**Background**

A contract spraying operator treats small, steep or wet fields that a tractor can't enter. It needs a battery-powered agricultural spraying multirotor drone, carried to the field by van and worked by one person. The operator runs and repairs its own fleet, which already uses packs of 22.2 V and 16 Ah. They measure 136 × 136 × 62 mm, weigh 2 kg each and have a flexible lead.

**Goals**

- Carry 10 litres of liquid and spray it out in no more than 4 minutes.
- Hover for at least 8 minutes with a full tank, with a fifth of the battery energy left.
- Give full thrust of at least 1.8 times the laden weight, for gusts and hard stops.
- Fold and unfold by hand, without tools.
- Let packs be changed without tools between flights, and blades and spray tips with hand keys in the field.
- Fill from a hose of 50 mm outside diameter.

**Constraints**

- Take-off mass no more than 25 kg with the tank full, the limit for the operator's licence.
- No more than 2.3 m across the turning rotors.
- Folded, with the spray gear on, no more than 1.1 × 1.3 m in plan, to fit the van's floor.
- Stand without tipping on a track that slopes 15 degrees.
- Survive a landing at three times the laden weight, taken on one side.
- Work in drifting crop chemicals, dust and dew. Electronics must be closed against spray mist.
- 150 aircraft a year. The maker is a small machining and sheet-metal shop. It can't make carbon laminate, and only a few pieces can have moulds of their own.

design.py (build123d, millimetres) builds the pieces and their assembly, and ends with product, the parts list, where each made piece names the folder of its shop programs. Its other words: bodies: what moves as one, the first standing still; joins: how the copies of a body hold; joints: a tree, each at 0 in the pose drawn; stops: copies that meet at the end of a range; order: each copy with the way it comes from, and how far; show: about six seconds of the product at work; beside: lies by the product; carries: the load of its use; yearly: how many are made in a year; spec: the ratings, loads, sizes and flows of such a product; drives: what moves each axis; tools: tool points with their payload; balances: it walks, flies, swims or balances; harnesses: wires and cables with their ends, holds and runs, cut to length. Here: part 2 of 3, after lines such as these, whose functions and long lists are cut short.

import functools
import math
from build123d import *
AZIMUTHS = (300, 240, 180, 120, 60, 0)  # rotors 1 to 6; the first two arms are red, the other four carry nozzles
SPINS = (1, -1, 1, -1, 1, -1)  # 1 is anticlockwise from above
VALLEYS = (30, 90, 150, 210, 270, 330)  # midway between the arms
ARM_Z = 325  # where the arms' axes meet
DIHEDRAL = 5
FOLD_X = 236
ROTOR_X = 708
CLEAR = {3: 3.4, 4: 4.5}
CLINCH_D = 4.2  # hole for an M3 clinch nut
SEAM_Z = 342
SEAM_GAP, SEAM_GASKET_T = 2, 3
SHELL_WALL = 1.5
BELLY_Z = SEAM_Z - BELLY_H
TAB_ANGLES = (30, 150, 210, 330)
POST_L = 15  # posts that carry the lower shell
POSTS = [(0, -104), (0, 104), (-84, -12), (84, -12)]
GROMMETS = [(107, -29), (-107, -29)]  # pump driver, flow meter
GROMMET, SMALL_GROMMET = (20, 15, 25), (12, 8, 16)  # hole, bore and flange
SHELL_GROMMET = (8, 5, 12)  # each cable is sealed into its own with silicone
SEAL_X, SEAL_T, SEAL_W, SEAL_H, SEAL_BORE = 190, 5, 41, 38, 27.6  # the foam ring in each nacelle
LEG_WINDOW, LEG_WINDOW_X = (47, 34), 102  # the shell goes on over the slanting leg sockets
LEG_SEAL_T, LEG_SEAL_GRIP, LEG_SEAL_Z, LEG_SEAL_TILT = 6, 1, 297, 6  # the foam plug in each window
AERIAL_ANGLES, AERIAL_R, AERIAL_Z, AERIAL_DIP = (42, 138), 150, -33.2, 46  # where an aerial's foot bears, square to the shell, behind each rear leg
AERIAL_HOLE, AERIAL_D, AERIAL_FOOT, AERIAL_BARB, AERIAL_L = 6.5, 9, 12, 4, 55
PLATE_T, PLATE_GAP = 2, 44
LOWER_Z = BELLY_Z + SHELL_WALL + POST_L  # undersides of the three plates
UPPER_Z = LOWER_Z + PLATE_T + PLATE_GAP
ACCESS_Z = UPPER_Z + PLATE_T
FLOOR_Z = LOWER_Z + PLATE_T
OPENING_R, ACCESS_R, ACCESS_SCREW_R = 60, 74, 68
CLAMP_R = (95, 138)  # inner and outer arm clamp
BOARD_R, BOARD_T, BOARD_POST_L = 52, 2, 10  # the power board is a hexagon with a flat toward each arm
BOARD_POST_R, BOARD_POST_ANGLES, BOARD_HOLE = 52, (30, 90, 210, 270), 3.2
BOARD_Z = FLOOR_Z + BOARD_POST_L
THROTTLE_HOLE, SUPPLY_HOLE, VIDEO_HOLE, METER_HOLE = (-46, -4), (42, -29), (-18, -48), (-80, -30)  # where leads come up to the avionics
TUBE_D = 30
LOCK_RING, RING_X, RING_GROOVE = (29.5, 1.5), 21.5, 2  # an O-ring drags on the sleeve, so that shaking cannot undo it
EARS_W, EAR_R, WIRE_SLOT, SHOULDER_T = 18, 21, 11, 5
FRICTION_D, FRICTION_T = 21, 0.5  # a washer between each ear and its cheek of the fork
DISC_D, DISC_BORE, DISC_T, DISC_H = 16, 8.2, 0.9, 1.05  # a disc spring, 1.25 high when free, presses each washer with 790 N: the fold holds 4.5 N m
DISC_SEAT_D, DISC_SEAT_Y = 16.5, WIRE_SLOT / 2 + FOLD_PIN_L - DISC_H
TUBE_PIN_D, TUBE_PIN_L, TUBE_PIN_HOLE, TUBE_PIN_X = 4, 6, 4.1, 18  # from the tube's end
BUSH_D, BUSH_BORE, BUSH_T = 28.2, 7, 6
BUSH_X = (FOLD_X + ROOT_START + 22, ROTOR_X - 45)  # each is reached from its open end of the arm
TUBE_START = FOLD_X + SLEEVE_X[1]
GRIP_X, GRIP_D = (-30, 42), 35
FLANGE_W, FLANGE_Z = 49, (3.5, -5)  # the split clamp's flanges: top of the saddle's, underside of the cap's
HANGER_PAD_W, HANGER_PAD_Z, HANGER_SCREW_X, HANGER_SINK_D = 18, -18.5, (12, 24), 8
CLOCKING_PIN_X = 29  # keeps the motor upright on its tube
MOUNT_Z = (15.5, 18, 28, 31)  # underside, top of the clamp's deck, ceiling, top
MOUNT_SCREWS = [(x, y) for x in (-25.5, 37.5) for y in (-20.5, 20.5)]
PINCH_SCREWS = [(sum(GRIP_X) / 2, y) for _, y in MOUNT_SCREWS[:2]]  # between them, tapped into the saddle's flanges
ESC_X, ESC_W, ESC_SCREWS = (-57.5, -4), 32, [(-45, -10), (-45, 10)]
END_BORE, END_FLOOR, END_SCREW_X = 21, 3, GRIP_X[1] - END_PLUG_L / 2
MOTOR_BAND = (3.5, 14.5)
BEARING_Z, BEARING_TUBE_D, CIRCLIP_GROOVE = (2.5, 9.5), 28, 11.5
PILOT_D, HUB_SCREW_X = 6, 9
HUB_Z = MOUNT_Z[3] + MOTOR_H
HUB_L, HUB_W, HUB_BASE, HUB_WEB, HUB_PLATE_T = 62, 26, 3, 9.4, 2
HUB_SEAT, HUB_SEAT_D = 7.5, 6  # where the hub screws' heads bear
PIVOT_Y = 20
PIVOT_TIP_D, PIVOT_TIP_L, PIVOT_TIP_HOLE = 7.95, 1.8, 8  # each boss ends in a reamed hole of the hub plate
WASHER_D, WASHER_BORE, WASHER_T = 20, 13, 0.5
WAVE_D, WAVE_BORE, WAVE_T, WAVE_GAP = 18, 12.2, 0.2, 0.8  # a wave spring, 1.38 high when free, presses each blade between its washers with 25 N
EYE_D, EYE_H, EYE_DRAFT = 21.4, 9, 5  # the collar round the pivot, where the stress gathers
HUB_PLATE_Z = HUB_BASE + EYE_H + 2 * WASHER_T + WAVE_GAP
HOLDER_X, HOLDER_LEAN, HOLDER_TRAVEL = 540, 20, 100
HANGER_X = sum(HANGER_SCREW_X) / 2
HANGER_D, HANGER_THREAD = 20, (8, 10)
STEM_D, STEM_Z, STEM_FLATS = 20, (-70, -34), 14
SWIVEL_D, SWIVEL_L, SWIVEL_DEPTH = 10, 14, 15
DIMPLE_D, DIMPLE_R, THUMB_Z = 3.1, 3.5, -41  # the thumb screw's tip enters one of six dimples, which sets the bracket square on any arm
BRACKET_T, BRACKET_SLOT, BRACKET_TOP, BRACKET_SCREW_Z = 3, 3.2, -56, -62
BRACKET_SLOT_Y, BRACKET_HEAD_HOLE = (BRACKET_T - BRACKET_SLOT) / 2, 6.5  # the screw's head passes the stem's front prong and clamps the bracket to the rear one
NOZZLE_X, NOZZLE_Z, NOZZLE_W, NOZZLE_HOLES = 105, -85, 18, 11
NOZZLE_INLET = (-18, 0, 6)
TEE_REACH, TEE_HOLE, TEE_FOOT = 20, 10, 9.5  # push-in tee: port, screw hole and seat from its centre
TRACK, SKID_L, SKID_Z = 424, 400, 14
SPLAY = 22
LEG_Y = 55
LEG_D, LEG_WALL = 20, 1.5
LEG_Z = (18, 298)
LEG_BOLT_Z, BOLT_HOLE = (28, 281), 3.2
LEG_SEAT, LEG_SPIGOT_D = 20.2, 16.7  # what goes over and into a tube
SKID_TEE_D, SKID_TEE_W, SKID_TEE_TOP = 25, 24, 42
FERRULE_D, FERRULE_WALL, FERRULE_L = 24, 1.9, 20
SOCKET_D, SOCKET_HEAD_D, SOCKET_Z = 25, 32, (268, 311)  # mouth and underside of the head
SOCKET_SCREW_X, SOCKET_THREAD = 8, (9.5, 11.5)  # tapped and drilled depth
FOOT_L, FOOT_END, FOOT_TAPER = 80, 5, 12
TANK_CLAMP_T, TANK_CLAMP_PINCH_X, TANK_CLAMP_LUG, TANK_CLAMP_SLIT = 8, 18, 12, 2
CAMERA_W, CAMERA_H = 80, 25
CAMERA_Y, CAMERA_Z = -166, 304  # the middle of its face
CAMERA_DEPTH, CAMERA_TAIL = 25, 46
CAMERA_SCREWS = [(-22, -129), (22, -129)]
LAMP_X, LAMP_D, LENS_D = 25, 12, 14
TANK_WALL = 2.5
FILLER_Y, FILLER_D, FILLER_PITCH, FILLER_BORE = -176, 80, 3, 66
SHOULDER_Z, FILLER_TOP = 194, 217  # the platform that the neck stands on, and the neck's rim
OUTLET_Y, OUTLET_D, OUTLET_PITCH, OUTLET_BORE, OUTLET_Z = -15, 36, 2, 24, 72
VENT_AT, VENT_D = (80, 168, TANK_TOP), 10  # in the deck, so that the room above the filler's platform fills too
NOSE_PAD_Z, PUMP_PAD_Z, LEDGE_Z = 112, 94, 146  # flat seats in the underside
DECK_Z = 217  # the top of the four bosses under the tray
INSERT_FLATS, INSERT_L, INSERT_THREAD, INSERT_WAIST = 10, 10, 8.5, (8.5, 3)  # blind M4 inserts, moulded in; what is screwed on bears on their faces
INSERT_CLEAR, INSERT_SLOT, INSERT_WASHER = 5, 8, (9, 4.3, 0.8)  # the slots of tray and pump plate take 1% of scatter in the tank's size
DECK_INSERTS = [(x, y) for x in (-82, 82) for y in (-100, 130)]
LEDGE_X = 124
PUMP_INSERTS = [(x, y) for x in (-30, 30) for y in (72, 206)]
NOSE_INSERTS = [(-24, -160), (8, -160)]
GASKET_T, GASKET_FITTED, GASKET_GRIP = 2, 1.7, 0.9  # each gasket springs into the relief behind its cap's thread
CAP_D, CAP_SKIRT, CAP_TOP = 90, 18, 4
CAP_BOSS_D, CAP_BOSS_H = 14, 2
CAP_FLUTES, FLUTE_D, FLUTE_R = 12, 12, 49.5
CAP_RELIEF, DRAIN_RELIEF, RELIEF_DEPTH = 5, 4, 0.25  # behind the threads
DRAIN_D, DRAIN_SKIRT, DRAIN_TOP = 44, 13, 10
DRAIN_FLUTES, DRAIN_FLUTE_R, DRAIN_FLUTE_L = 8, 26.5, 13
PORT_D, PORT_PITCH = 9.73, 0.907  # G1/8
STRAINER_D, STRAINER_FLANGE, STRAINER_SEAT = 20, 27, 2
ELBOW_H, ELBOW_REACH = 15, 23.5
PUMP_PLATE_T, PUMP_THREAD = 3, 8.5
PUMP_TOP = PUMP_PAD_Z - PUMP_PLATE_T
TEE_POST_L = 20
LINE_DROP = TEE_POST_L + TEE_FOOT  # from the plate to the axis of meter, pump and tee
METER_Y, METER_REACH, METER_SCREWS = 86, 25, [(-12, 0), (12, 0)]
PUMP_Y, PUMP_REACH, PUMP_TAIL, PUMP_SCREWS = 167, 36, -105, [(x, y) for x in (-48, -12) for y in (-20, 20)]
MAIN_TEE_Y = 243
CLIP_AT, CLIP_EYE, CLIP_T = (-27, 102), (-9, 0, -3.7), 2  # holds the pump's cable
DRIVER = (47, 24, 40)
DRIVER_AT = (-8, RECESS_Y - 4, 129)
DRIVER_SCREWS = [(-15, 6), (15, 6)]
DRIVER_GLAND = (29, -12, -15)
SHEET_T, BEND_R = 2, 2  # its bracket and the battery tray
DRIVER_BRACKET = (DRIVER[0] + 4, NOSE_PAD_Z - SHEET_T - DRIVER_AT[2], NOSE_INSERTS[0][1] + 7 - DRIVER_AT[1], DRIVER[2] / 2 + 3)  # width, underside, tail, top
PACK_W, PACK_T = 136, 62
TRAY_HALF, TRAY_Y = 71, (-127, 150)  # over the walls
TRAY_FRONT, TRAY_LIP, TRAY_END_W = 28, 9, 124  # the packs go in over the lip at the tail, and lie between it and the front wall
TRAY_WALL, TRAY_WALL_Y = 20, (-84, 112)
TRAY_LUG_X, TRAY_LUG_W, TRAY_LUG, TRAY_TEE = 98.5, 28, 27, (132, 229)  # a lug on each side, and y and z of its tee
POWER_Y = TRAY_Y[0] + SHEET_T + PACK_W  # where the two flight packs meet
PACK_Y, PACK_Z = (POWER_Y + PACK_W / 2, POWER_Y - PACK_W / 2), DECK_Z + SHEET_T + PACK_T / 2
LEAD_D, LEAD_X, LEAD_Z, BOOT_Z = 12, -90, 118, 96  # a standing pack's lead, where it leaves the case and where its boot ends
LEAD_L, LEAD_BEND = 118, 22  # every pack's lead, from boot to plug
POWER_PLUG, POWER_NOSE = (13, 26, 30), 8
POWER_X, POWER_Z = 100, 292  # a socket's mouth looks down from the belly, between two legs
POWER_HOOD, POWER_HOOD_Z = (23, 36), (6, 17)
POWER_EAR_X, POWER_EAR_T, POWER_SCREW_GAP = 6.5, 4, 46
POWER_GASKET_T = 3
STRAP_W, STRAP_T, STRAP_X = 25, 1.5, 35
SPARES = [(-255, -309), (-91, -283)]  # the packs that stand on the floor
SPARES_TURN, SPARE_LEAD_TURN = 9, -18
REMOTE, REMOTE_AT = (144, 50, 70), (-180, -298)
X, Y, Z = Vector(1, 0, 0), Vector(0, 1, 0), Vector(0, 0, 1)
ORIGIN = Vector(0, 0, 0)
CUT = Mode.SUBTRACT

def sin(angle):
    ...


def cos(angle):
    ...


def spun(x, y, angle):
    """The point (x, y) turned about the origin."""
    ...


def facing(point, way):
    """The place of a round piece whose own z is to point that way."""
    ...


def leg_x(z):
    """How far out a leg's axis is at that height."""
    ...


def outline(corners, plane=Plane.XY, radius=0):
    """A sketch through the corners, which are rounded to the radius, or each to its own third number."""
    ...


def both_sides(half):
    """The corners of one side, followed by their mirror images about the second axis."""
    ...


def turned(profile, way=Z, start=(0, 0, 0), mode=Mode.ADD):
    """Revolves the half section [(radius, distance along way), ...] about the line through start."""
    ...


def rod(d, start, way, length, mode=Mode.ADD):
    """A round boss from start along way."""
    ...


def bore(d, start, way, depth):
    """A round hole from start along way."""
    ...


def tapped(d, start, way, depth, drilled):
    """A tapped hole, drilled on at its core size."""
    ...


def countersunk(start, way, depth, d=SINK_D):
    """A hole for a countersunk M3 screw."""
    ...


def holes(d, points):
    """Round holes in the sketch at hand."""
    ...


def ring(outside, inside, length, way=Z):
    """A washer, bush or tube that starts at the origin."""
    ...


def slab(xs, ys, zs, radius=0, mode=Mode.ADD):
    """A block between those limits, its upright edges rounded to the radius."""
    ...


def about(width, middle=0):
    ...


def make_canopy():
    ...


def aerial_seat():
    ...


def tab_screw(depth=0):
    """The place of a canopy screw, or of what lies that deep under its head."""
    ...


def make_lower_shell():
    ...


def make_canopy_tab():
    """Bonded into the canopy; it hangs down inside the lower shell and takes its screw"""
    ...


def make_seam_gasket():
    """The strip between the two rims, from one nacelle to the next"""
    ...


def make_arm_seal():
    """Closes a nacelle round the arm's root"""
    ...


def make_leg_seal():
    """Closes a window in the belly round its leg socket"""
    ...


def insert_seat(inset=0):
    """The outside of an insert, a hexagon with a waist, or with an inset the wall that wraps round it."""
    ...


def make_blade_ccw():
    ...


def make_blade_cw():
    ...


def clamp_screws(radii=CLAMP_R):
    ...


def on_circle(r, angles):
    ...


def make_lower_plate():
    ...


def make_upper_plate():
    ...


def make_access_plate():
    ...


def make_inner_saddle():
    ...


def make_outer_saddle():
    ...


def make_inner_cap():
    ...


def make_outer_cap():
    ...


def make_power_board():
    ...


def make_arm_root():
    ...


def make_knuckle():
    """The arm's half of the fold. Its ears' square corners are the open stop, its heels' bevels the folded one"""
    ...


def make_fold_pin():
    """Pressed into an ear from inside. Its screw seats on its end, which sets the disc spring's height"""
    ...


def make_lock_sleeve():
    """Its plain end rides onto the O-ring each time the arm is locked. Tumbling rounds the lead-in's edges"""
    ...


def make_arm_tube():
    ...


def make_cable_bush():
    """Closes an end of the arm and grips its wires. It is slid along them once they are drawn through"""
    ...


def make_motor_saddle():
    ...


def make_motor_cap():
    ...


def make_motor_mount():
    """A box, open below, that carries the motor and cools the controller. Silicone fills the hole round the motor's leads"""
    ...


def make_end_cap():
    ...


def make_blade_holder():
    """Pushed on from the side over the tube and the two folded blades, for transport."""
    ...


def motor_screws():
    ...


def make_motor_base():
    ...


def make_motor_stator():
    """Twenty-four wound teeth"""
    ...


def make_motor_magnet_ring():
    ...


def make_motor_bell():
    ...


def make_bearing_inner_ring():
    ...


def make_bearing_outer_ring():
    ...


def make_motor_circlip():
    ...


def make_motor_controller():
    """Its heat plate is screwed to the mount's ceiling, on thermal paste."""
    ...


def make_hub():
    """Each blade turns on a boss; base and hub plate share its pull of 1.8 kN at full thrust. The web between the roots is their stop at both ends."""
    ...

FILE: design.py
def make_hub_plate():
    with BuildPart() as plate:
        with BuildSketch():
            SlotOverall(HUB_L, HUB_W, rotation=90)
            holes(PIVOT_TIP_HOLE, [(0, -PIVOT_Y), (0, PIVOT_Y)])
            with GridLocations(HUB_W, 0, 2, 1):  # the key reaches the hub screws here
                SlotCenterToCenter(HUB_W - 2 * HUB_SCREW_X, 6.5, mode=CUT)
        extrude(amount=HUB_PLATE_T)
    return plate.part


# ---------------------------------------------------------------- Nozzle gear

def make_nozzle_hanger():
    r, pin, foot = HANGER_D / 2, SWIVEL_D / 2 - 0.03, STEM_Z[1] - SWIVEL_L
    with BuildPart() as hanger:
        turned([(0, foot), (pin - 0.5, foot), (pin, foot + 0.5), (pin, STEM_Z[1]), (r, STEM_Z[1]), (r, HANGER_PAD_Z), (0, HANGER_PAD_Z)])
        for x, y in on_circle(DIMPLE_R, AZIMUTHS):
            bore(DIMPLE_D, (x, y, THUMB_Z), (x, y, 0), pin)
        for x in HANGER_SCREW_X:
            tapped(3, (x - HANGER_X, 0, HANGER_PAD_Z), -Z, *HANGER_THREAD)
    return hanger.part


def make_nozzle_stem():
    r, (low, high) = STEM_D / 2, STEM_Z
    with BuildPart() as stem:
        turned([(0, low), (r - 1, low), (r, low + 1), (r, high), (SWIVEL_D / 2 + 0.5, high), (SWIVEL_D / 2, high - 0.5), (SWIVEL_D / 2, high - SWIVEL_DEPTH), (0, high - SWIVEL_DEPTH)])
        slab(about(STEM_D), about(BRACKET_SLOT, BRACKET_SLOT_Y), (low, BRACKET_TOP), mode=CUT)
        for side in (1, -1):
            slab(about(STEM_D), about(6, side * (STEM_FLATS / 2 + 3)), (low, BRACKET_TOP), mode=CUT)
        bore(BRACKET_HEAD_HOLE, (0, 0, BRACKET_SCREW_Z), -Y, r)
        bore(3, (0, 0, BRACKET_SCREW_Z), Y, r)  # M3
        bore(3, (0, 0, THUMB_Z), -X, r)  # M3
    return stem.part


def make_y_bracket():
    x, z = NOZZLE_X, NOZZLE_Z
    half = [(0, -74, 30), (x - 14, z - 4, 8), (x - 9, z - 7.5, 4), (x + 11, z - 7.5, 5), (x + 22, z - 3, 2), (x + 9, z + 7, 8), (x - 14, z + 8, 30), (8, -62, 5), (8, BRACKET_TOP, 1)]
    with BuildPart() as bracket:
        with BuildSketch(Plane.XZ):
            add(outline(both_sides(half)))
            holes(CLEAR[3], [(0, BRACKET_SCREW_Z), *[(u, z) for u in nozzle_screws()]])
        extrude(amount=BRACKET_T / 2, both=True)
    return bracket.part


def nozzle_screws():
    return [x for side in (1, -1) for x in about(NOZZLE_HOLES, side * NOZZLE_X)]


def push_in_port(hose, start, way, reach):
    """One leg of a push-in fitting, with its release collar."""
    r = hose / 2 + 3
    turned([(0, 0), (r, 0), (r, reach - 3), (r - 2, reach - 2.5), (r - 2, reach - 1.4), (r - 0.8, reach - 1.4), (r - 0.8, reach), (0, reach)], way, start)


def bayonet_lugs(mode):
    rod(4, (0, -9.5, -15), Y, 19, mode)


def make_nozzle_body():
    """The hose goes in at -x; the anti-drip valve's cap points to +x."""
    with BuildPart() as body:
        slab((-12, 11), about(NOZZLE_W), (-8, 5), 3)
        push_in_port(6, X * TEE_REACH + NOZZLE_INLET, -X, TEE_REACH)
        turned([(0, 10), (6, 10), (6, 15), (3, 20), (0, 20)], X, (0, 0, -1.5))
        rod(14, (0, 0, -8), -Z, 14)
        bayonet_lugs(Mode.ADD)
        bore(4, NOZZLE_INLET, X, TEE_REACH - 1)
        bore(3.5, (0, 0, 6), -Z, 30)
        for x in about(NOZZLE_HOLES):
            bore(3, (x, -NOZZLE_W, 0), Y, 2 * NOZZLE_W)
    return body.part


def make_nozzle_cap():
    with BuildPart() as cap:
        turned([(7, -8), (10, -8), (13, -12, 4), (13, -21, 4), (9.5, -25), (11.5, -29, 2), (11.5, -37, 2), (5, -37), (4, -39.5), (0.6, -39.5), (0.6, -36), (1.75, -34), (1.75, -22), (7, -22)])
        bayonet_lugs(CUT)
        for side in (1, -1):  # the wings that turn the bayonet
            slab(about(5, side * 12), about(4), (-36, -28), 1.5)
    return cap.part


def tee(stem_hose):
    """Its run lies along x and its branch points to +z; it seats on -y."""
    with BuildPart() as part:
        push_in_port(6, ORIGIN, X, TEE_REACH)
        push_in_port(6, ORIGIN, -X, TEE_REACH)
        push_in_port(stem_hose, (0, 0, 7), Z, TEE_REACH - 7)
        rod(10, ORIGIN, Z, 7)
        for x in (-TEE_HOLE, TEE_HOLE):
            slab(about(TEE_HOLE, x / 2), about(3), (0, TEE_HOLE))
            rod(6.4, (x, -TEE_FOOT, TEE_HOLE), Y, TEE_FOOT + 2)
            bore(3.2, (x, -TEE_FOOT, TEE_HOLE), Y, TEE_FOOT + 2)
        bore(4, (-TEE_REACH, 0, 0), X, 2 * TEE_REACH)
        bore(stem_hose - 2.2, ORIGIN, Z, TEE_REACH)
    return part.part


def make_hose_tee():
    return tee(6)


def make_main_tee():
    return tee(8)


# ---------------------------------------------------------------- Landing gear

def make_leg():
    with BuildPart() as leg:
        add(Pos(0, 0, LEG_Z[0]) * ring(LEG_D, LEG_D - 2 * LEG_WALL, LEG_Z[1] - LEG_Z[0]))
        for z in LEG_BOLT_Z:
            bore(BOLT_HOLE, (0, -LEG_D, z), Y, 2 * LEG_D)
    return leg.part


def socket_seat():
    """The level face of a leg socket, in the leg's frame."""
    return Plane((0, 0, (LOWER_Z - SKID_Z) / cos(SPLAY)), x_dir=(cos(SPLAY), 0, -sin(SPLAY)), z_dir=(sin(SPLAY), 0, cos(SPLAY)))


def make_leg_socket():
    r, head, inside, (mouth, neck), seat = SOCKET_D / 2, SOCKET_HEAD_D / 2, LEG_SEAT / 2, SOCKET_Z, socket_seat()
    with BuildPart() as socket:
        turned([(inside + 0.5, mouth), (r - 1, mouth), (r, mouth + 1), (r, neck - 1), (head, neck), (head, neck + 30), (0, neck + 30), (0, LEG_Z[1]), (inside, LEG_Z[1]), (inside, mouth + 0.5)])
        split(bisect_by=seat, keep=Keep.BOTTOM)
        bore(BOLT_HOLE, (0, -SOCKET_D, LEG_BOLT_Z[1]), Y, 2 * SOCKET_D)
        for x in (-SOCKET_SCREW_X, SOCKET_SCREW_X):
            tapped(4, seat.from_local_coords((x, 0)), -seat.z_dir, *SOCKET_THREAD)
    return socket.part


def skid_tee_section():
    with BuildSketch(Plane.XZ) as section:
        Circle(SKID_TEE_D / 2)
        add(outline(both_sides([(SKID_TEE_D / 2, 0), (FERRULE_D / 2, LEG_Z[0])])))
        Circle(LEG_SEAT / 2, mode=CUT)
    return section.sketch


def make_skid_tee():
    with BuildPart() as part:
        extrude(skid_tee_section(), SKID_TEE_W / 2, both=True)
        rod(LEG_SPIGOT_D, (0, 0, LEG_Z[0]), Z, SKID_TEE_TOP - LEG_Z[0])
        bore(BOLT_HOLE, (0, -LEG_D, LEG_BOLT_Z[0]), Y, 2 * LEG_D)
        bore(BOLT_HOLE, (-LEG_D, 0, 0), X, 2 * LEG_D)
    return part.part


def make_leg_ferrule():
    with BuildPart() as ferrule:
        add(ring(FERRULE_D, FERRULE_D - 2 * FERRULE_WALL, FERRULE_L))
        bore(BOLT_HOLE, (0, -LEG_D, LEG_BOLT_Z[0] - LEG_Z[0]), Y, 2 * LEG_D)
    return ferrule.part


def make_skid():
    with BuildPart() as skid:
        add(Pos(0, -SKID_L / 2, 0) * ring(LEG_D, LEG_D - 2 * LEG_WALL, SKID_L, Y))
        for y in (-LEG_Y, LEG_Y):
            bore(BOLT_HOLE, (-LEG_D, y, 0), X, 2 * LEG_D)
    return skid.part


def make_skid_foot():
    """A rubber sock over the skid's end, which lies at z = 0."""
    grip = LEG_D / 2 - 0.2
    with BuildPart() as foot:
        turned([(0, 0), (grip, 0), (grip, -FOOT_L), (SKID_Z - 2, -FOOT_L), (SKID_Z, FOOT_TAPER - FOOT_L), (SKID_Z, FOOT_END, 6), (0, FOOT_END)])
    return foot.part


def tongue_x():
    """From a leg's axis to the screw in the tank's ledge."""
    return LEDGE_X - leg_x(LEDGE_Z - TANK_CLAMP_T / 2)


def tank_clamp_outline():
    with BuildSketch() as plan:
        SlotOverall(LEG_D + 12, LEG_D + 7)
        SlotCenterPoint((tongue_x() / 2, 0), (tongue_x(), 0), 16)
        Rectangle(TANK_CLAMP_PINCH_X + 4, TANK_CLAMP_LUG, align=(Align.MIN, Align.CENTER))
        fillet([v for v in plan.vertices() if 10 < abs(v.X) < 16], 3.5)
    return plan.sketch


def make_tank_clamp():
    """Grips a leg; the tank's ledge lies on its tongue."""
    with BuildPart() as clamp:
        with BuildSketch():
            add(tank_clamp_outline())
            Rectangle(30, TANK_CLAMP_SLIT, align=(Align.MIN, Align.CENTER), mode=CUT)
            holes(INSERT_CLEAR, [(tongue_x(), 0)])
        extrude(amount=TANK_CLAMP_T / 2, both=True)
        Cylinder(LEG_D / 2, 30, rotation=(0, -SPLAY, 0), mode=CUT)
        bore(CLEAR[3], (TANK_CLAMP_PINCH_X, 0, 0), -Y, 7)
        bore(3, (TANK_CLAMP_PINCH_X, 0, 0), Y, 7)  # M3
    return clamp.part


# ---------------------------------------------------------------- Caps, pump line and tray

def make_filler_cap():
    r, thread = CAP_D / 2, FILLER_D / 2
    with BuildPart() as cap:
        turned([(0, 0), (thread + RELIEF_DEPTH, 0), (thread + RELIEF_DEPTH, -CAP_RELIEF), (thread, -CAP_RELIEF), (thread, -CAP_SKIRT),
                (r, -CAP_SKIRT), (r, CAP_TOP - 3), (r - 3, CAP_TOP), (CAP_BOSS_D / 2, CAP_TOP), (CAP_BOSS_D / 2 - 1, CAP_TOP + CAP_BOSS_H), (0, CAP_TOP + CAP_BOSS_H)])
        with BuildSketch(Plane.XY.offset(-CAP_SKIRT)):
            with PolarLocations(FLUTE_R, CAP_FLUTES):
                Circle(FLUTE_D / 2)
        extrude(amount=CAP_SKIRT / 2, mode=CUT)
    return cap.part


def make_filler_gasket():
    return ring(FILLER_D + GASKET_GRIP, FILLER_BORE + 1, GASKET_T)


def make_vent_valve():
    """Its neck seals in the tank's wall, and its barb catches under it."""
    r = VENT_D / 2
    with BuildPart() as vent:
        turned([(2.5, -TANK_WALL - 2), (r - 0.5, -TANK_WALL - 2), (r + 0.8, -TANK_WALL), (r + 0.4, -TANK_WALL), (r + 0.4, 0), (8, 0), (8, 12, 3), (0, 12), (0, 10), (2.5, 10)])
        bore(3.5, (-8, 0, 7), X, 16)
    return vent.part


def make_outlet_cap():
    r, thread = DRAIN_D / 2, OUTLET_D / 2
    with BuildPart() as cap:
        turned([(PORT_D / 2, STRAINER_SEAT), (STRAINER_FLANGE / 2, STRAINER_SEAT), (STRAINER_FLANGE / 2, 0), (thread + RELIEF_DEPTH, 0), (thread + RELIEF_DEPTH, -DRAIN_RELIEF),
                (thread, -DRAIN_RELIEF), (thread, -DRAIN_SKIRT), (r, -DRAIN_SKIRT), (r, DRAIN_TOP - 3), (r - 3, DRAIN_TOP), (PORT_D / 2, DRAIN_TOP)])
        with BuildSketch(Plane.XY.offset(DRAIN_TOP)):
            with PolarLocations(DRAIN_FLUTE_R, DRAIN_FLUTES):
                Circle(FLUTE_D / 2)
        extrude(amount=-DRAIN_FLUTE_L, mode=CUT)
    return cap.part


def make_outlet_gasket():
    return ring(OUTLET_D + GASKET_GRIP, STRAINER_D + 1, GASKET_T)


def make_strainer():
    """A slotted thimble that stands up into the sump, with its flange under the gasket; its mesh is left out"""
    r, flange = STRAINER_D / 2, STRAINER_FLANGE / 2 - 0.1
    with BuildPart() as strainer:
        turned([(r - 1, STRAINER_SEAT), (flange, STRAINER_SEAT), (flange, 0), (r, 0), (r, -26), (0, -26), (0, -25), (r - 1, -25)])
        with Locations((0, 0, -12)), PolarLocations(r, 8):
            Box(4, 4, 20, mode=CUT)
    return strainer.part


def make_outlet_elbow():
    with BuildPart() as elbow:
        with BuildSketch():
            RegularPolygon(6.5, 6, major_radius=False)
        extrude(amount=5)
        rod(PORT_D, ORIGIN, -Z, 6)
        turned([(0, 5), (7.5, 5), (7.5, ELBOW_H + 7.5, 3), (0, ELBOW_H + 7.5)])
        push_in_port(8, (0, 0, ELBOW_H), X, ELBOW_REACH)
        bore(5.6, (0, 0, -6), Z, ELBOW_H + 9)
        bore(5.4, (0, 0, ELBOW_H), X, ELBOW_REACH)
    return elbow.part


def insert_slots(points):
    """Slots in the sketch at hand, over those inserts; each points at their middle, the way that the tank shrinks."""
    middle = sum((Vector(p) for p in points), ORIGIN) / len(points)
    for x, y in points:
        with Locations((x, y)):
            SlotOverall(INSERT_SLOT, CLEAR[4], rotation=math.degrees(math.atan2(y - middle.Y, x - middle.X)), mode=CUT)


def pump_plate_screws():
    """The countersunk screws of the flow meter, the pump and the main tee's post."""
    return [(x, METER_Y + y) for x, y in METER_SCREWS] + [(x, PUMP_Y + y) for x, y in PUMP_SCREWS] + [(x, MAIN_TEE_Y - TEE_HOLE) for x in (-TEE_HOLE, TEE_HOLE)]


def make_pump_plate():
    with BuildPart() as plate:
        with BuildSketch():
            add(outline([(-38, 63), (38, 63), (38, 214), (16, 241), (-16, 241), (-56, 196), (-56, 140), (-38, 118)], radius=6))
            holes(34, [(0, 118)])
            with Locations((13, PUMP_Y + 4)):
                SlotOverall(60, 26, rotation=90, mode=CUT)
            insert_slots(PUMP_INSERTS)
        extrude(amount=PUMP_PLATE_T)
        for x, y in [*pump_plate_screws(), CLIP_AT]:
            countersunk((x, y, PUMP_PLATE_T), -Z, PUMP_PLATE_T)
    return plate.part


def make_cable_clip():
    eye = Vector(CLIP_EYE) - Y * 4
    with BuildPart() as clip:
        slab((eye.X, 4), about(8), (-CLIP_T, 0))
        rod(7.2, eye, Y, 8)
        bore(5.3, eye, Y, 8)
        bore(CLEAR[3], ORIGIN, -Z, CLIP_T)
    return clip.part


def make_flow_meter():
    """It hangs from its seat at z = 0; the liquid runs along y."""
    with BuildPart() as meter:
        slab(about(34), about(14), (-8, 0), 4)
        turned([(0, -8), (15, -8), (15, -LINE_DROP - 9, 3), (0, -LINE_DROP - 9)])
        for way in (Y, -Y):
            push_in_port(8, (0, 0, -LINE_DROP), way, METER_REACH)
        bore(5.5, (0, -METER_REACH, -LINE_DROP), Y, 2 * METER_REACH)
        for x, y in METER_SCREWS:
            bore(3, (x, y, 0), -Z, PUMP_THREAD)
    return meter.part


def make_pump():
    """It hangs from its seat at z = 0: valve head with both ports, eccentric housing, motor."""
    with BuildPart() as pump:
        extrude(outline(both_sides([(24, -LINE_DROP - 24), (24, -LINE_DROP + 24)]), Plane.YZ.offset(-34), 10), 48, dir=X)
        turned([(0, 34), (21, 34), (21, -PUMP_TAIL, 4), (0, -PUMP_TAIL)], -X, (0, 0, -LINE_DROP))
        slab((-54, -6), about(52), (-10, 0), 5)
        for way in (Y, -Y):
            push_in_port(8, (0, 0, -LINE_DROP), way, PUMP_REACH)
        with BuildSketch(Plane((14, 0, -LINE_DROP), x_dir=Y, z_dir=X)):  # valve chambers and cover screws
            with GridLocations(18, 0, 2, 1):
                SlotOverall(28, 12, rotation=90)
            with GridLocations(36, 36, 2, 2):
                Circle(2.7)
        extrude(amount=2.5)
        bore(5.5, (0, -PUMP_REACH, -LINE_DROP), Y, 2 * PUMP_REACH)
        for x, y in PUMP_SCREWS:
            bore(3, (x, y, 0), -Z, PUMP_THREAD)
    return pump.part


def make_pump_driver():
    w, d, h = DRIVER
    with BuildPart() as driver:
        slab(about(w), (-d, 0), about(h), 1.5)
        with Locations((0, -d, 0)), GridLocations(4.5, 0, 9, 1):  # cooling fins
            Box(2.5, 6, h - 5, mode=CUT)
        with Locations(Plane.XZ.offset(d)), GridLocations(0, 4.5, 1, 7):  # cut across into pins
            Box(w - 8.5, 2, 6, mode=CUT)
        rod(8, (-DRIVER_GLAND[0], *DRIVER_GLAND[1:]), X, 2 * DRIVER_GLAND[0])
        for x, z in DRIVER_SCREWS:
            bore(3, (x, 0, z), -Y, 7)
    return driver.part


def driver_bracket_screws():
    return [(x - DRIVER_AT[0], y - DRIVER_AT[1]) for x, y in NOSE_INSERTS]


def make_driver_bracket():
    """An angle whose foot is screwed under the tank's nose; its origin is the driver's."""
    width, foot, back, top = DRIVER_BRACKET
    with BuildPart() as bracket:
        section = [(0, top), (0, foot, BEND_R + SHEET_T), (back, foot), (back, foot + SHEET_T), (SHEET_T, foot + SHEET_T, BEND_R), (SHEET_T, top)]
        extrude(outline(section, Plane.YZ), width / 2, both=True)
        for x, z in DRIVER_SCREWS:
            bore(CLEAR[3], (x, 0, z), Y, SHEET_T)
        for x, y in driver_bracket_screws():
            bore(INSERT_CLEAR, (x, y, foot), Z, SHEET_T)
    return bracket.part

def tray_floor():
    """The flat between the bends, with an ear for each screw and a window under each pack"""
    bend, (ear_x, ear_y) = BEND_R + SHEET_T, DECK_INSERTS[2]
    side, lug, front, tail = TRAY_HALF - bend, TRAY_LUG_X - bend, TRAY_Y[0] + bend, TRAY_Y[1] - bend
    half = [(side, front, 2), (side, ear_y - 10, 2), (ear_x + 9, ear_y - 10, 5), (ear_x + 9, ear_y + 10, 5), (side, ear_y + 10, 2),
            (side, tail - TRAY_LUG_W, 2), (lug, tail - TRAY_LUG_W), (lug, tail)]
    with BuildSketch() as floor:
        add(outline(both_sides(half)))
        insert_slots(DECK_INSERTS)
        with Locations([(0, y) for y in PACK_Y]):
            RectangleRounded(100, 96, 16, mode=CUT)
    return floor.sketch


def tray_flange(length, height, screws=()):
    """The upright part of a flange, over its bend."""
    with BuildSketch() as flange:
        add(outline(both_sides([(length / 2, BEND_R + SHEET_T), (length / 2, height, 3)])))
        for screw in screws:
            holes(CLEAR[3], [screw])
    return flange.sketch


def tray_flanges():
    """The middle of each flange's foot, the way that it faces, and its shape: lugs, side walls, lip, front wall."""
    tee_screws = [(y, TRAY_TEE[1] + TEE_HOLE - DECK_Z) for y in (-TEE_HOLE, TEE_HOLE)]
    return [*[(way * TRAY_LUG_X + Y * TRAY_TEE[0], way, tray_flange(TRAY_LUG_W, TRAY_LUG, tee_screws)) for way in (X, -X)],
            *[(way * TRAY_HALF + Y * sum(TRAY_WALL_Y) / 2, way, tray_flange(TRAY_WALL_Y[1] - TRAY_WALL_Y[0], TRAY_WALL)) for way in (X, -X)],
            (Y * TRAY_Y[1], Y, tray_flange(TRAY_END_W, TRAY_LIP)), (Y * TRAY_Y[0], -Y, tray_flange(TRAY_END_W, TRAY_FRONT))]


def make_battery_tray():
    bend = BEND_R + SHEET_T
    with BuildPart() as tray:
        extrude(tray_floor(), SHEET_T, dir=Z)
        for foot, way, flange in tray_flanges():
            with BuildSketch(Plane(foot + (Z - way) * bend, x_dir=way, z_dir=way.cross(Z))):
                Circle(bend)
                Circle(BEND_R, mode=CUT)
                Rectangle(bend, bend, align=(Align.MIN, Align.MAX), mode=Mode.INTERSECT)
            extrude(amount=flange.bounding_box().max.X, both=True)
            extrude(Plane(foot, x_dir=Z.cross(way), z_dir=way) * flange, SHEET_T, dir=-way)
    return tray.part


# ---------------------------------------------------------------- Packs and hand controller

def make_battery_pack():
    """Standing, with its lead's boot on the left and its ribbed charge gauge on top."""
    with BuildPart() as pack:
        slab(about(PACK_W), about(PACK_T), (0, PACK_W))
        fillet(pack.edges(), 6)
        for side in (1, -1):  # label panels
            slab(about(78), about(1, side * PACK_T / 2), (10, 106), mode=CUT)
        with Locations((-30, 0, PACK_W)), GridLocations(9, 0, 7, 1):
            Box(4, 36, 5, mode=CUT)
        with BuildSketch(Plane((-PACK_W / 2, 0, LEAD_Z), z_dir=X)):
            Circle(LEAD_D / 2 + 1)
        revolve(axis=Axis((-PACK_W / 2, 0, BOOT_Z), -Y), revolution_arc=90)
    return pack.part


def make_spare_pack():
    """A pack that is not plugged in: its lead hangs down to the floor, where its plug lies on edge behind it."""
    floor, way = POWER_PLUG[1] / 2, Vector(spun(0, 1, SPARE_LEAD_TURN))
    boot, foot = Vector(LEAD_X, 0, BOOT_Z), Vector(LEAD_X, 0, floor)
    reach = LEAD_L - (BOOT_Z - floor) + (2 - math.pi / 2) * LEAD_BEND
    with BuildPart() as pack:
        add(make_battery_pack())
        with BuildLine():
            FilletPolyline(boot, foot, foot + way * reach, radius=LEAD_BEND)
        with BuildSketch(Plane(boot)):
            Circle(LEAD_D / 2)
        sweep()
        add(Plane(foot + way * (reach + POWER_PLUG[2]), x_dir=way.cross(Z), z_dir=-way) * make_power_plug())
    return pack.part


def make_power_plug():
    t, w, length = POWER_PLUG
    with BuildPart() as plug:
        slab(about(t), about(w), (0, length), 4)
        chamfer(plug.faces().sort_by(Axis.Z)[-1].edges(), 0.4)
        slab(about(t - 2.92), about(w - 2.92), (-POWER_NOSE, 0), 3)
    return plug.part


def make_power_socket():
    """Its mouth looks down from z = 0, and its wires leave the hood toward -x. The ears lie well clear of the poles."""
    (t, w, _), seat = POWER_PLUG, LOWER_Z - POWER_Z
    with BuildPart() as socket:
        slab(about(t), about(w), (0, POWER_HOOD_Z[0]), 4)
        slab(*map(about, POWER_HOOD), POWER_HOOD_Z, 4)
        slab(about(10, POWER_EAR_X), about(POWER_SCREW_GAP + 8), (seat - POWER_EAR_T, seat), 4)
        slab(about(t - 3), about(w - 3), (0, POWER_NOSE), 3, CUT)
        for y in about(POWER_SCREW_GAP):
            bore(CLEAR[3], (POWER_EAR_X, y, seat), -Z, POWER_EAR_T)
    return socket.part


def make_socket_gasket():
    """The belly squeezes it against a power socket's hood"""
    with BuildPart() as gasket:
        with BuildSketch():
            RectangleRounded(*POWER_HOOD, 4)
            RectangleRounded(*POWER_PLUG[:2], 4, mode=CUT)
        extrude(amount=POWER_GASKET_T)
    return gasket.part


def make_battery_strap():
    """Runs lengthwise round the tray and both packs. It stays on the tray, and is opened and drawn tight at the tail."""
    (front, tail), (nose, heel), top, bend = TRAY_Y, about(2 * PACK_W, POWER_Y), SHEET_T + PACK_T, BEND_R + SHEET_T
    inside = outline([(front, 0, bend), (tail, 0, bend), (tail, TRAY_LIP), (heel, top, 5), (nose, top, 5), (front, TRAY_FRONT)])
    with BuildPart() as strap:
        with BuildSketch(Plane.YZ):
            add(inside)
            offset(amount=STRAP_T, kind=Kind.INTERSECTION)
            add(inside, mode=CUT)
        extrude(amount=STRAP_W / 2, both=True)
    return strap.part


def make_hand_controller():
    w, d, h = REMOTE
    with BuildPart() as remote:
        extrude(outline(both_sides([(w / 2, 0), (w / 2, h - 2), (w / 2 - 24, h + 3)]), Plane.XZ, 8), d / 2, both=True)
        fillet(remote.faces().filter_by(Plane.XZ).edges(), 5)
        for x in (-41, 41):
            turned([(0, 0), (4.5, 0), (4.5, 42), (3.5, 46), (3, 86, 2), (0, 86)], Z, (x, 0, h))  # aerial
            bore(36, (x, -d / 2, 30), Y, 3)  # gimbal and stick
            turned([(0, 0), (9, 0), (2, 5), (2, 14), (4, 14), (4, 22), (0, 22)], -Y, (x, 3 - d / 2, 30))
        rod(3, (-41, 0, h + 20), X, 82)  # handle
        for x in (-14, 0, 14):
            rod(7, (x, -d / 2, h - 14), -Y, 1.5)
    return remote.part


# ---------------------------------------------------------------- Camera and avionics

def make_camera():
    """Its face lies at y = 0; its tail is screwed under the lower plate."""
    seat = LOWER_Z - CAMERA_Z
    with BuildPart() as camera:
        with BuildSketch(Plane.XZ):
            SlotOverall(CAMERA_W, CAMERA_H)
        extrude(amount=-CAMERA_TAIL)
        fillet(camera.faces().sort_by(Axis.Y)[0].edges(), 2)
        slab(about(CAMERA_W), (CAMERA_DEPTH, CAMERA_TAIL), (seat, CAMERA_H), mode=CUT)
        bore(LENS_D, ORIGIN, Y, 3)
        for x in (-LAMP_X, LAMP_X):
            bore(LAMP_D, (x, 0, -1), Y, 3)
        for x, y in CAMERA_SCREWS:
            bore(CLEAR[3], (x, y - CAMERA_Y, seat), -Z, 4)
            bore(6.5, (x, y - CAMERA_Y, seat - 4), -Z, CAMERA_H)
    return camera.part


def lens(d):
    with BuildPart() as part:
        turned([(0, -3), (d / 2, -3), (d / 2, 0), (d / 4, 1, 6), (0, 1)], -Y)
    return part.part


def make_camera_lens():
    return lens(LENS_D)


def make_lamp_lens():
    return lens(LAMP_D)


# The cased boards under the canopy: size, and each JST GH socket's place, way out and pins
AVIONICS = {
    "Flight controller": ((48, 72, 16), {"throttle": ((-24, 8), -X, 10), "flow": ((-24, -22), -X, 3), "supply": ((24, 0), X, 5), "radio": ((8, -36), -Y, 6), "gnss": ((0, 36), Y, 4)}),
    "Power module": ((28, 40, 12), {"out": ((-14, 10), -X, 5), "radio": ((0, -20), -Y, 2)}),
    "Radio": ((50, 36, 13), {"link": ((8, 18), Y, 6), "video": ((-16, 18), Y, 4), "supply": ((25, -4), X, 2)}),
    "Satellite receiver": ((44, 40, 13), {"link": ((0, -20), -Y, 4)}),
}
SOCKET_H, DAMPER_T = 7, 3
MODULE_LEAD = (-14, -6, SOCKET_H)  # the power module comes with its input wires
RADIO_JACKS, JACK_H = [(x, 4, 14.2) for x in (19, -19)], 1.2  # U.FL


def cased_board(name):
    (w, d, h), sockets = AVIONICS[name]
    with BuildPart() as case:
        slab(about(w), about(d), (0, h), 4)
        chamfer(case.faces().sort_by(Axis.Z)[-1].edges(), 1.5)
        for (x, y), way, pins in sockets.values():
            with Locations(Plane((x, y, SOCKET_H), x_dir=Z, z_dir=way)):
                Box(4.6, 1.25 * pins + 1.8, 6.4, mode=CUT)
    return case.part


def make_flight_controller():
    return cased_board("Flight controller")


def make_power_module():
    return cased_board("Power module")


def make_radio():
    with BuildPart() as radio:
        add(cased_board("Radio"))
        for mouth in RADIO_JACKS:
            rod(2, mouth, -Z, JACK_H)
    return radio.part


def make_aerial():
    """Its foot snaps into the shell at z = 0; from the elbow its whip hangs straight down, below the metal frame"""
    r, neck, wall = AERIAL_D / 2, AERIAL_HOLE / 2, SHELL_WALL + 0.2
    with BuildPart() as aerial:
        turned([(0, -AERIAL_BARB), (neck - 0.5, -AERIAL_BARB), (neck + 0.5, -wall), (neck, -wall), (neck, 0), (r + 0.5, 0), (r + 0.5, AERIAL_FOOT + r, r - 1), (0, AERIAL_FOOT + r)])
        turned([(0, 0), (r - 0.5, 0), (r - 1.5, AERIAL_L, 2), (0, AERIAL_L)], Vector(cos(AERIAL_DIP), 0, sin(AERIAL_DIP)), Z * AERIAL_FOOT)
    return aerial.part


def make_satellite_receiver():
    return cased_board("Satellite receiver")


def make_damping_pad():
    w, d, _ = AVIONICS["Flight controller"][0]
    with BuildPart() as pad:
        slab(about(w - 4), about(d - 4), (0, DAMPER_T), 4)
    return pad.part


# ---------------------------------------------------------------- Standard parts

def hexagon(flats, z, height, mode=Mode.ADD):
    with BuildSketch(Plane.XY.offset(z)) as sketch:
        RegularPolygon(flats / 2, 6, major_radius=False)
    extrude(sketch.sketch, height, mode=mode)


def shank(d, length):
    return [(0, -length), (0.38 * d, -length), (d / 2, 0.12 * d - length)]


@functools.cache
def make_button_screw(d, length):
    """ISO 7380"""
    with BuildPart() as screw:
        turned([*shank(d, length), (d / 2, 0), (0.95 * d, 0), (0.95 * d, 0.1 * d), (0.66 * d, 0.55 * d, 0.5 * d), (0, 0.55 * d)])
        hexagon(0.64 * d, 0.55 * d, -0.35 * d, CUT)
    return screw.part


@functools.cache
def make_cap_screw(d, length):
    """ISO 4762"""
    head = 0.75 * d + 0.5
    with BuildPart() as screw:
        turned([*shank(d, length), (d / 2, 0), (head, 0), (head, 0.9 * d), (head - 0.1 * d, d), (0, d)])
        hexagon(d / 2 + 1, d, -0.55 * d, CUT)
    return screw.part


@functools.cache
def make_countersunk_screw(d, length):
    """ISO 10642"""
    with BuildPart() as screw:
        turned([*shank(d, length), (d / 2, -0.62 * d), (1.12 * d, 0), (0, 0)])
        hexagon(0.66 * d, 0, -0.44 * d, CUT)
    return screw.part


def make_thumb_screw():
    with BuildPart() as screw:
        turned([*shank(3, 8), (1.5, 0), (3, 0), (3, 5), (6, 5), (6, 7.5), (0, 7.5)])
    return screw.part


def make_blade_washer():
    return ring(WASHER_D, WASHER_BORE, WASHER_T)


def make_wave_washer():
    rise = (WAVE_GAP - WAVE_T) / 2
    rims = [Edge.make_spline([(*spun(d / 2, 0, a), rise * (1 + cos(3 * a))) for a in range(0, 360, 10)], periodic=True) for d in (WAVE_BORE, WAVE_D)]
    with BuildPart() as washer:
        extrude(Face.make_surface_from_curves(*rims), WAVE_T, dir=Z)
    return washer.part


def make_friction_washer():
    return ring(FRICTION_D, DISC_BORE, FRICTION_T)


def make_disc_spring():
    """DIN 2093 A 16, as fitted"""
    with BuildPart() as disc:
        turned([(DISC_D / 2, 0), (DISC_D / 2, DISC_T), (DISC_BORE / 2, DISC_H), (DISC_BORE / 2, DISC_H - DISC_T)])
    return disc.part


def make_lock_ring():
    with BuildPart() as o_ring:
        Torus(sum(LOCK_RING) / 2, LOCK_RING[1] / 2)
    return o_ring.part


def make_lock_nut():
    """ISO 10511 M3"""
    with BuildPart() as nut:
        hexagon(5.5, 0, 2.4)
        turned([(0, 2.4), (2.6, 2.4), (2.2, 4), (0, 4)])
        bore(3, ORIGIN, Z, 4)
    return nut.part


def make_clinch_nut():
    with BuildPart() as nut:
        turned([(1.5, -0.9), (CLINCH_D / 2, -0.9), (CLINCH_D / 2, 0), (3.15, 0), (3.15, 1.5), (1.5, 1.5)])
    return nut.part


def make_post(length):
    with BuildPart() as post:
        hexagon(5.5, 0, length)
        bore(3, ORIGIN, Z, length)
    return post.part


def make_tab_insert():
    return ring(4, 3, 6, -Z)


def make_tank_insert():
    with BuildPart() as insert:
        add(insert_seat())
        bore(4, ORIGIN, -Z, INSERT_THREAD)
    return insert.part


def make_slot_washer():
    """ISO 7089 M4"""
    return ring(*INSERT_WASHER)


def make_grooved_pin(d, length):
    """Its three ridges, 0.25 over size, bite into the hole; they are left out"""
    with BuildPart() as pin:
        rod(d, ORIGIN, Z, length)
        chamfer(pin.edges().filter_by(GeomType.CIRCLE), 0.1 * d)
    return pin.part


def make_grommet(size, panel):
    r, inside, flange = [d / 2 for d in size]
    with BuildPart() as grommet:
        turned([(inside, -2), (flange, -2), (flange, 0), (r, 0), (r, panel), (flange, panel), (flange, panel + 2), (inside, panel + 2)])
    return grommet.part


# ---------------------------------------------------------------- Places

ARMS = [Pos(0, 0, ARM_Z) * Rot(0, 0, a) * Rot(0, -DIHEDRAL, 0) for a in AZIMUTHS]
FOLDS = [arm * Pos(FOLD_X, 0, 0) * Rot(90, 0, 0) for arm in ARMS]  # the pins, along y, stand upright
MOUNTS = [arm * Pos(ROTOR_X, 0, 0) for arm in ARMS]
MOTORS = [mount * Pos(0, 0, MOUNT_Z[3]) for mount in MOUNTS]
HUBS = [mount * Pos(0, 0, HUB_Z) for mount in MOUNTS]
PIVOTS = [hub * Pos(0, y, HUB_BASE) for hub in HUBS for y in (PIVOT_Y, -PIVOT_Y)]
BLADES = [(pivot * Pos(0, 0, WASHER_T + EYE_H / 2) * Rot(0, 0, 180), SPINS[k // 2]) for k, pivot in enumerate(PIVOTS)]
HANGERS = [mount * Pos(HANGER_X, 0, 0) for mount in MOUNTS[2:]]
STEMS = [hanger * Rot(0, 0, -a) for hanger, a in zip(HANGERS, AZIMUTHS[2:])]  # every bracket stands across the flight path
SPRAY_SIDES = [round(math.copysign(1, cos(a))) for a in AZIMUTHS[2:]]
NOZZLES = [stem * Pos(x, (BRACKET_T + NOZZLE_W) / 2, NOZZLE_Z) * Rot(0, 0, turn) for stem in STEMS for x, turn in ((NOZZLE_X, 0), (-NOZZLE_X, 180))]
STEM_TEES = [stem * Pos(-side * TEE_HOLE, STEM_FLATS / 2 + TEE_FOOT, BRACKET_SCREW_Z - TEE_HOLE) for stem, side in zip(STEMS, SPRAY_SIDES)]
TRAY_TEES = [Pos(side * (TRAY_LUG_X + TEE_FOOT), *TRAY_TEE) * Rot(0, 0, -side * 90) for side in (1, -1)]
MAIN_TEE = Plane((0, MAIN_TEE_Y, PUMP_TOP - LINE_DROP), x_dir=-X, z_dir=-Y).location
SIDES = [Rot(0, 0, 0), Rot(0, 0, 180)]  # right, left
SKIDS = [side * Pos(TRACK / 2, 0, SKID_Z) * Rot(0, -SPLAY, 0) for side in SIDES]
LEGS = [skid * Pos(0, y, 0) for skid in SKIDS for y in (-LEG_Y, LEG_Y)]
TANK_CLAMPS = [side * Pos(leg_x(LEDGE_Z - TANK_CLAMP_T / 2), y, LEDGE_Z - TANK_CLAMP_T / 2) for side in SIDES for y in (-LEG_Y, LEG_Y)]
FILLER = Pos(0, FILLER_Y, FILLER_TOP + GASKET_FITTED)
OUTLET = Plane((0, OUTLET_Y, OUTLET_Z - GASKET_FITTED), x_dir=Y, z_dir=-Z).location
POWER = [Pos(0, POWER_Y, POWER_Z) * side * Pos(POWER_X, 0, 0) for side in SIDES]
PACKS = [Pos(0, y, PACK_Z) * side * Plane((0, -PACK_W / 2, 0), x_dir=-X, z_dir=Y).location for side, y in zip(SIDES, PACK_Y)]
SPARE_PACKS = [Pos(x, y, 0) * Rot(0, 0, SPARES_TURN) for x, y in SPARES]
TABS = [Pos(0, 0, SEAM_Z) * Rot(0, 0, a) for a in TAB_ANGLES]
AERIALS = [Pos(0, 0, SEAM_Z) * Rot(0, 0, a) * aerial_seat() for a in AERIAL_ANGLES]
CLIP = Pos(*CLIP_AT, PUMP_TOP)
CAMERA = Pos(0, CAMERA_Y, CAMERA_Z)
CASES = {"Flight controller": Pos(0, 0, ACCESS_Z + PLATE_T + DAMPER_T), "Power module": Rot(0, 0, -30) * Pos(112, 0, ACCESS_Z),
         "Radio": Pos(0, -108, ACCESS_Z), "Satellite receiver": Pos(0, 106, ACCESS_Z)}


def at(place, *point):
    """A point of that frame, in the product's."""
    return [round(v, 3) for v in (place * Pos(*point or (0, 0, 0))).position]


def aim(place, way):
    """A direction of that frame, in the product's."""
    return [round(v, 6) for v in (place * Pos(way)).position - place.position]


if __name__ == "__main__":
    inner_saddle, outer_saddle, inner_cap, outer_cap = make_inner_saddle(), make_outer_saddle(), make_inner_cap(), make_outer_cap()
    root, knuckle, sleeve, tube, bush, seal = make_arm_root(), make_knuckle(), make_lock_sleeve(), make_arm_tube(), make_cable_bush(), make_arm_seal()
    motor_saddle, motor_cap, motor_mount, end_cap = make_motor_saddle(), make_motor_cap(), make_motor_mount(), make_end_cap()
    holder, esc = make_blade_holder(), make_motor_controller()
    base, stator, magnets, bell, circlip = make_motor_base(), make_motor_stator(), make_motor_magnet_ring(), make_motor_bell(), make_motor_circlip()
    inner_ring, outer_ring = make_bearing_inner_ring(), make_bearing_outer_ring()
    hub, hub_plate, blade_ccw, blade_cw, washer, wave_washer = make_hub(), make_hub_plate(), make_blade_ccw(), make_blade_cw(), make_blade_washer(), make_wave_washer()
    hanger, stem, bracket, nozzle, nozzle_cap, hose_tee = make_nozzle_hanger(), make_nozzle_stem(), make_y_bracket(), make_nozzle_body(), make_nozzle_cap(), make_hose_tee()
    leg, leg_socket, skid_tee, ferrule, skid, foot, tank_clamp = make_leg(), make_leg_socket(), make_skid_tee(), make_leg_ferrule(), make_skid(), make_skid_foot(), make_tank_clamp()
    tab, gasket, leg_seal, socket_gasket, lamp, aerial = make_canopy_tab(), make_seam_gasket(), make_leg_seal(), make_socket_gasket(), make_lamp_lens(), make_aerial()
    shell_grommet, small_grommet, slot_washer = make_grommet(SHELL_GROMMET, SHELL_WALL), make_grommet(SMALL_GROMMET, PLATE_T), make_slot_washer()
    pack, spare, plug, socket, strap = make_battery_pack(), make_spare_pack(), make_power_plug(), make_power_socket(), make_battery_strap()
    nut, clinch, thumb_screw, small_insert, insert = make_lock_nut(), make_clinch_nut(), make_thumb_screw(), make_tab_insert(), make_tank_insert()
    fold_pin, friction_washer, disc_spring = make_fold_pin(), make_friction_washer(), make_disc_spring()
    tube_pin, lock_ring = make_grooved_pin(TUBE_PIN_D, TUBE_PIN_L), make_lock_ring()
    board_post, shell_post, tee_post = make_post(BOARD_POST_L), make_post(POST_L), make_post(TEE_POST_L)
    button, cap_screw, sunk = make_button_screw, make_cap_screw, make_countersunk_screw
    board_posts, access_screws = on_circle(BOARD_POST_R, BOARD_POST_ANGLES), on_circle(ACCESS_SCREW_R, VALLEYS)

    assembly = Compound(children=[
        Pos(0, 0, LOWER_Z) * make_lower_plate(),  # Lower plate-1
        Pos(0, 0, UPPER_Z) * make_upper_plate(),  # Upper plate-1
        Pos(0, 0, ACCESS_Z) * make_access_plate(),  # Access plate-1
        *[Rot(0, 0, a) * Pos(CLAMP_R[0], 0, FLOOR_Z) * inner_saddle for a in AZIMUTHS],  # Inner saddle
        *[Rot(0, 0, a) * Pos(CLAMP_R[1], 0, FLOOR_Z) * outer_saddle for a in AZIMUTHS],  # Outer saddle
        *[Rot(0, 0, a) * Pos(CLAMP_R[0], 0, FLOOR_Z) * inner_cap for a in AZIMUTHS],  # Inner cap
        *[Rot(0, 0, a) * Pos(CLAMP_R[1], 0, FLOOR_Z) * outer_cap for a in AZIMUTHS],  # Outer cap
        *[facing((*p, LOWER_Z), -Z) * button(3, 8) for p in clamp_screws()],  # Saddle screw
        *[Pos(*p, ACCESS_Z) * button(3, 35) for p in clamp_screws(CLAMP_R[:1])],  # Inner clamp screw
        *[Pos(*p, ACCESS_Z) * button(3, 30) for p in clamp_screws(CLAMP_R[1:])],  # Outer clamp screw
        *[Pos(*p, ACCESS_Z) * button(3, 10) for p in on_circle(CLAMP_R[1], AZIMUTHS)],  # Retaining screw
        *[facing((*p, UPPER_Z), -Z) * clinch for p in access_screws],  # Access nut
        *[Pos(*p, ACCESS_Z + PLATE_T) * button(3, 6) for p in access_screws],  # Access screw
        Pos(0, 0, BOARD_Z) * make_power_board(),  # Power board-1
        *[Pos(*p, FLOOR_Z) * board_post for p in board_posts],  # Board post
        *[facing((*p, LOWER_Z), -Z) * button(3, 6) for p in board_posts],  # Board post screw
        *[Pos(*p, BOARD_Z + BOARD_T) * button(3, 6) for p in board_posts],  # Board screw
        Pos(0, 0, ACCESS_Z + PLATE_T) * make_damping_pad(),  # Damping pad-1
        CASES["Flight controller"] * make_flight_controller(),  # Flight controller-1
        CASES["Power module"] * make_power_module(),  # Power module-1
        CASES["Radio"] * make_radio(),  # Radio-1
        CASES["Satellite receiver"] * make_satellite_receiver(),  # Satellite receiver-1
        Pos(0, 0, SEAM_Z) * make_canopy(),  # Canopy-1
        Pos(0, 0, SEAM_Z) * make_lower_shell(),  # Lower shell-1
        *[Pos(0, 0, SEAM_Z - SEAM_GASKET_T / 2) * Rot(0, 0, a) * gasket for a in VALLEYS],  # Seam gasket
        *[p * tab for p in TABS],  # Canopy tab
        *[p * tab_screw(SHELL_WALL + 0.5) * small_insert for p in TABS],  # Tab insert
        *[p * tab_screw() * button(3, 8) for p in TABS],  # Canopy screw
        *[Pos(*p, LOWER_Z - POST_L) * shell_post for p in POSTS],  # Shell post
        *[Pos(*p, FLOOR_Z) * button(3, 8) for p in POSTS],  # Shell post screw
        *[facing((*p, BELLY_Z), -Z) * button(3, 8) for p in POSTS],  # Shell screw
        *[Pos(*p, BELLY_Z) * shell_grommet for p in GROMMETS],  # Shell grommet
        Pos(*THROTTLE_HOLE, ACCESS_Z) * make_grommet(GROMMET, PLATE_T),  # Plate grommet-1
        *[Pos(*p, z) * small_grommet for p, z in ((METER_HOLE, UPPER_Z), (SUPPLY_HOLE, ACCESS_Z), (VIDEO_HOLE, ACCESS_Z), *[(p, LOWER_Z) for p in GROMMETS])],  # Small grommet
        *[side * Pos(LEG_WINDOW_X, y, LEG_SEAL_Z) * Rot(0, -LEG_SEAL_TILT, 0) * leg_seal for side in SIDES for y in (-LEG_Y, LEG_Y)],  # Leg seal
        *[p * aerial for p in AERIALS],  # Aerial
        CAMERA * make_camera(),  # Camera-1
        CAMERA * make_camera_lens(),  # Camera lens-1
        *[CAMERA * Pos(x, 0, -1) * lamp for x in (-LAMP_X, LAMP_X)],  # Lamp lens
        *[Pos(*p, FLOOR_Z) * clinch for p in CAMERA_SCREWS],  # Camera nut
        *[facing((*p, LOWER_Z - 4), -Z) * button(3, 8) for p in CAMERA_SCREWS],  # Camera screw
        *[p * root for p in FOLDS],  # Arm root
        *[p * Pos(SEAL_X, 0, 0) * seal for p in ARMS],  # Arm seal
        *[p * knuckle for p in FOLDS],  # Knuckle
        *[p * facing(way * WIRE_SLOT / 2, way) * fold_pin for p in FOLDS for way in (Y, -Y)],  # Fold pin
        *[p * facing(way * EARS_W / 2, way) * friction_washer for p in FOLDS for way in (Y, -Y)],  # Friction washer
        *[p * facing(way * DISC_SEAT_Y, way) * disc_spring for p in FOLDS for way in (Y, -Y)],  # Disc spring
        *[p * facing(way * (DISC_SEAT_Y + DISC_H), way) * button(5, 8) for p in FOLDS for way in (Y, -Y)],  # Fold screw
        *[p * facing(X * RING_X, X) * lock_ring for p in FOLDS],  # Lock ring
        *[p * sleeve for p in FOLDS],  # Lock sleeve
        *[p * Pos(x - BUSH_T / 2, 0, 0) * bush for p in ARMS for x in BUSH_X],  # Cable bush
        *[p * Pos(TUBE_START, 0, 0) * tube for p in ARMS[:2]],  # Red arm tube
        *[p * Pos(TUBE_START, 0, 0) * tube for p in ARMS[2:]],  # White arm tube
        *[p * facing(X * (TUBE_START + TUBE_PIN_X) + way * (TUBE_D / 2 - 0.2), -way) * tube_pin for p in ARMS for way in (Z, -Z)],  # Tube pin
        *[p * motor_saddle for p in MOUNTS],  # Motor saddle
        *[p * facing((CLOCKING_PIN_X, 0, MOUNT_Z[1]), -Z) * tube_pin for p in MOUNTS],  # Clocking pin
        *[p * motor_cap for p in MOUNTS],  # Motor cap
        *[p * Pos(GRIP_X[1], 0, 0) * end_cap for p in MOUNTS],  # End cap
        *[p * motor_mount for p in MOUNTS],  # Motor mount
        *[p * facing((x, y, FLANGE_Z[1]), -Z) * button(3, 30) for p in MOUNTS for x, y in MOUNT_SCREWS],  # Mount screw
        *[p * facing((x, y, FLANGE_Z[1]), -Z) * button(3, 10) for p in MOUNTS for x, y in PINCH_SCREWS],  # Pinch screw
        *[p * facing((END_SCREW_X, 0, HANGER_PAD_Z), -Z) * button(3, 8) for p in MOUNTS],  # End cap screw
        *[p * esc for p in MOUNTS],  # Motor controller
        *[p * Pos(x, y, MOUNT_Z[3]) * button(3, 8) for p in MOUNTS for x, y in ESC_SCREWS],  # Controller screw
        *[p * facing((x, y, MOUNT_Z[2]), -Z) * sunk(3, 8) for p in MOUNTS for x, y in motor_screws()],  # Motor screw
        *[p * base for p in MOTORS],  # Motor base
        *[p * stator for p in MOTORS],  # Motor stator
        *[p * Pos(0, 0, z) * outer_ring for p in MOTORS for z in BEARING_Z],  # Bearing outer ring
        *[p * Pos(0, 0, z) * inner_ring for p in MOTORS for z in BEARING_Z],  # Bearing inner ring
        *[p * Pos(0, 0, BEARING_Z[0] - 1) * circlip for p in MOTORS],  # Motor circlip
        *[p * Pos(0, 0, MOTOR_BAND[0]) * magnets for p in MOTORS],  # Motor magnet ring
        *[p * bell for p in MOTORS],  # Motor bell
        *[p * hub for p in HUBS],  # Hub
        *[p * Pos(x, 0, HUB_SEAT) * cap_screw(3, 12) for p in HUBS for x in (-HUB_SCREW_X, HUB_SCREW_X)],  # Hub screw
        *[p * Pos(0, 0, HUB_PLATE_Z) * hub_plate for p in HUBS],  # Hub plate
        *[p * Pos(0, 0, HUB_PLATE_Z + HUB_PLATE_T - HUB_BASE) * button(5, 8) for p in PIVOTS],  # Pivot screw
        *[p * Pos(0, 0, EYE_H + 2 * WASHER_T) * wave_washer for p in PIVOTS],  # Wave washer
        *[p * Pos(0, 0, z) * washer for p in PIVOTS for z in (0, WASHER_T + EYE_H)],  # Blade washer
        *[p * blade_ccw for p, spin in BLADES if spin > 0],  # Propeller blade CCW
        *[p * blade_cw for p, spin in BLADES if spin < 0],  # Propeller blade CW
        *[p * Pos(HOLDER_X, 0, 0) * Rot(0, -HOLDER_LEAN, 0) * holder for p in ARMS],  # Blade holder
        *[p * hanger for p in HANGERS],  # Nozzle hanger
        *[p * Pos(x, 0, -TUBE_D / 2 - 0.1) * sunk(3, 10) for p in MOUNTS[2:] for x in HANGER_SCREW_X],  # Hanger screw
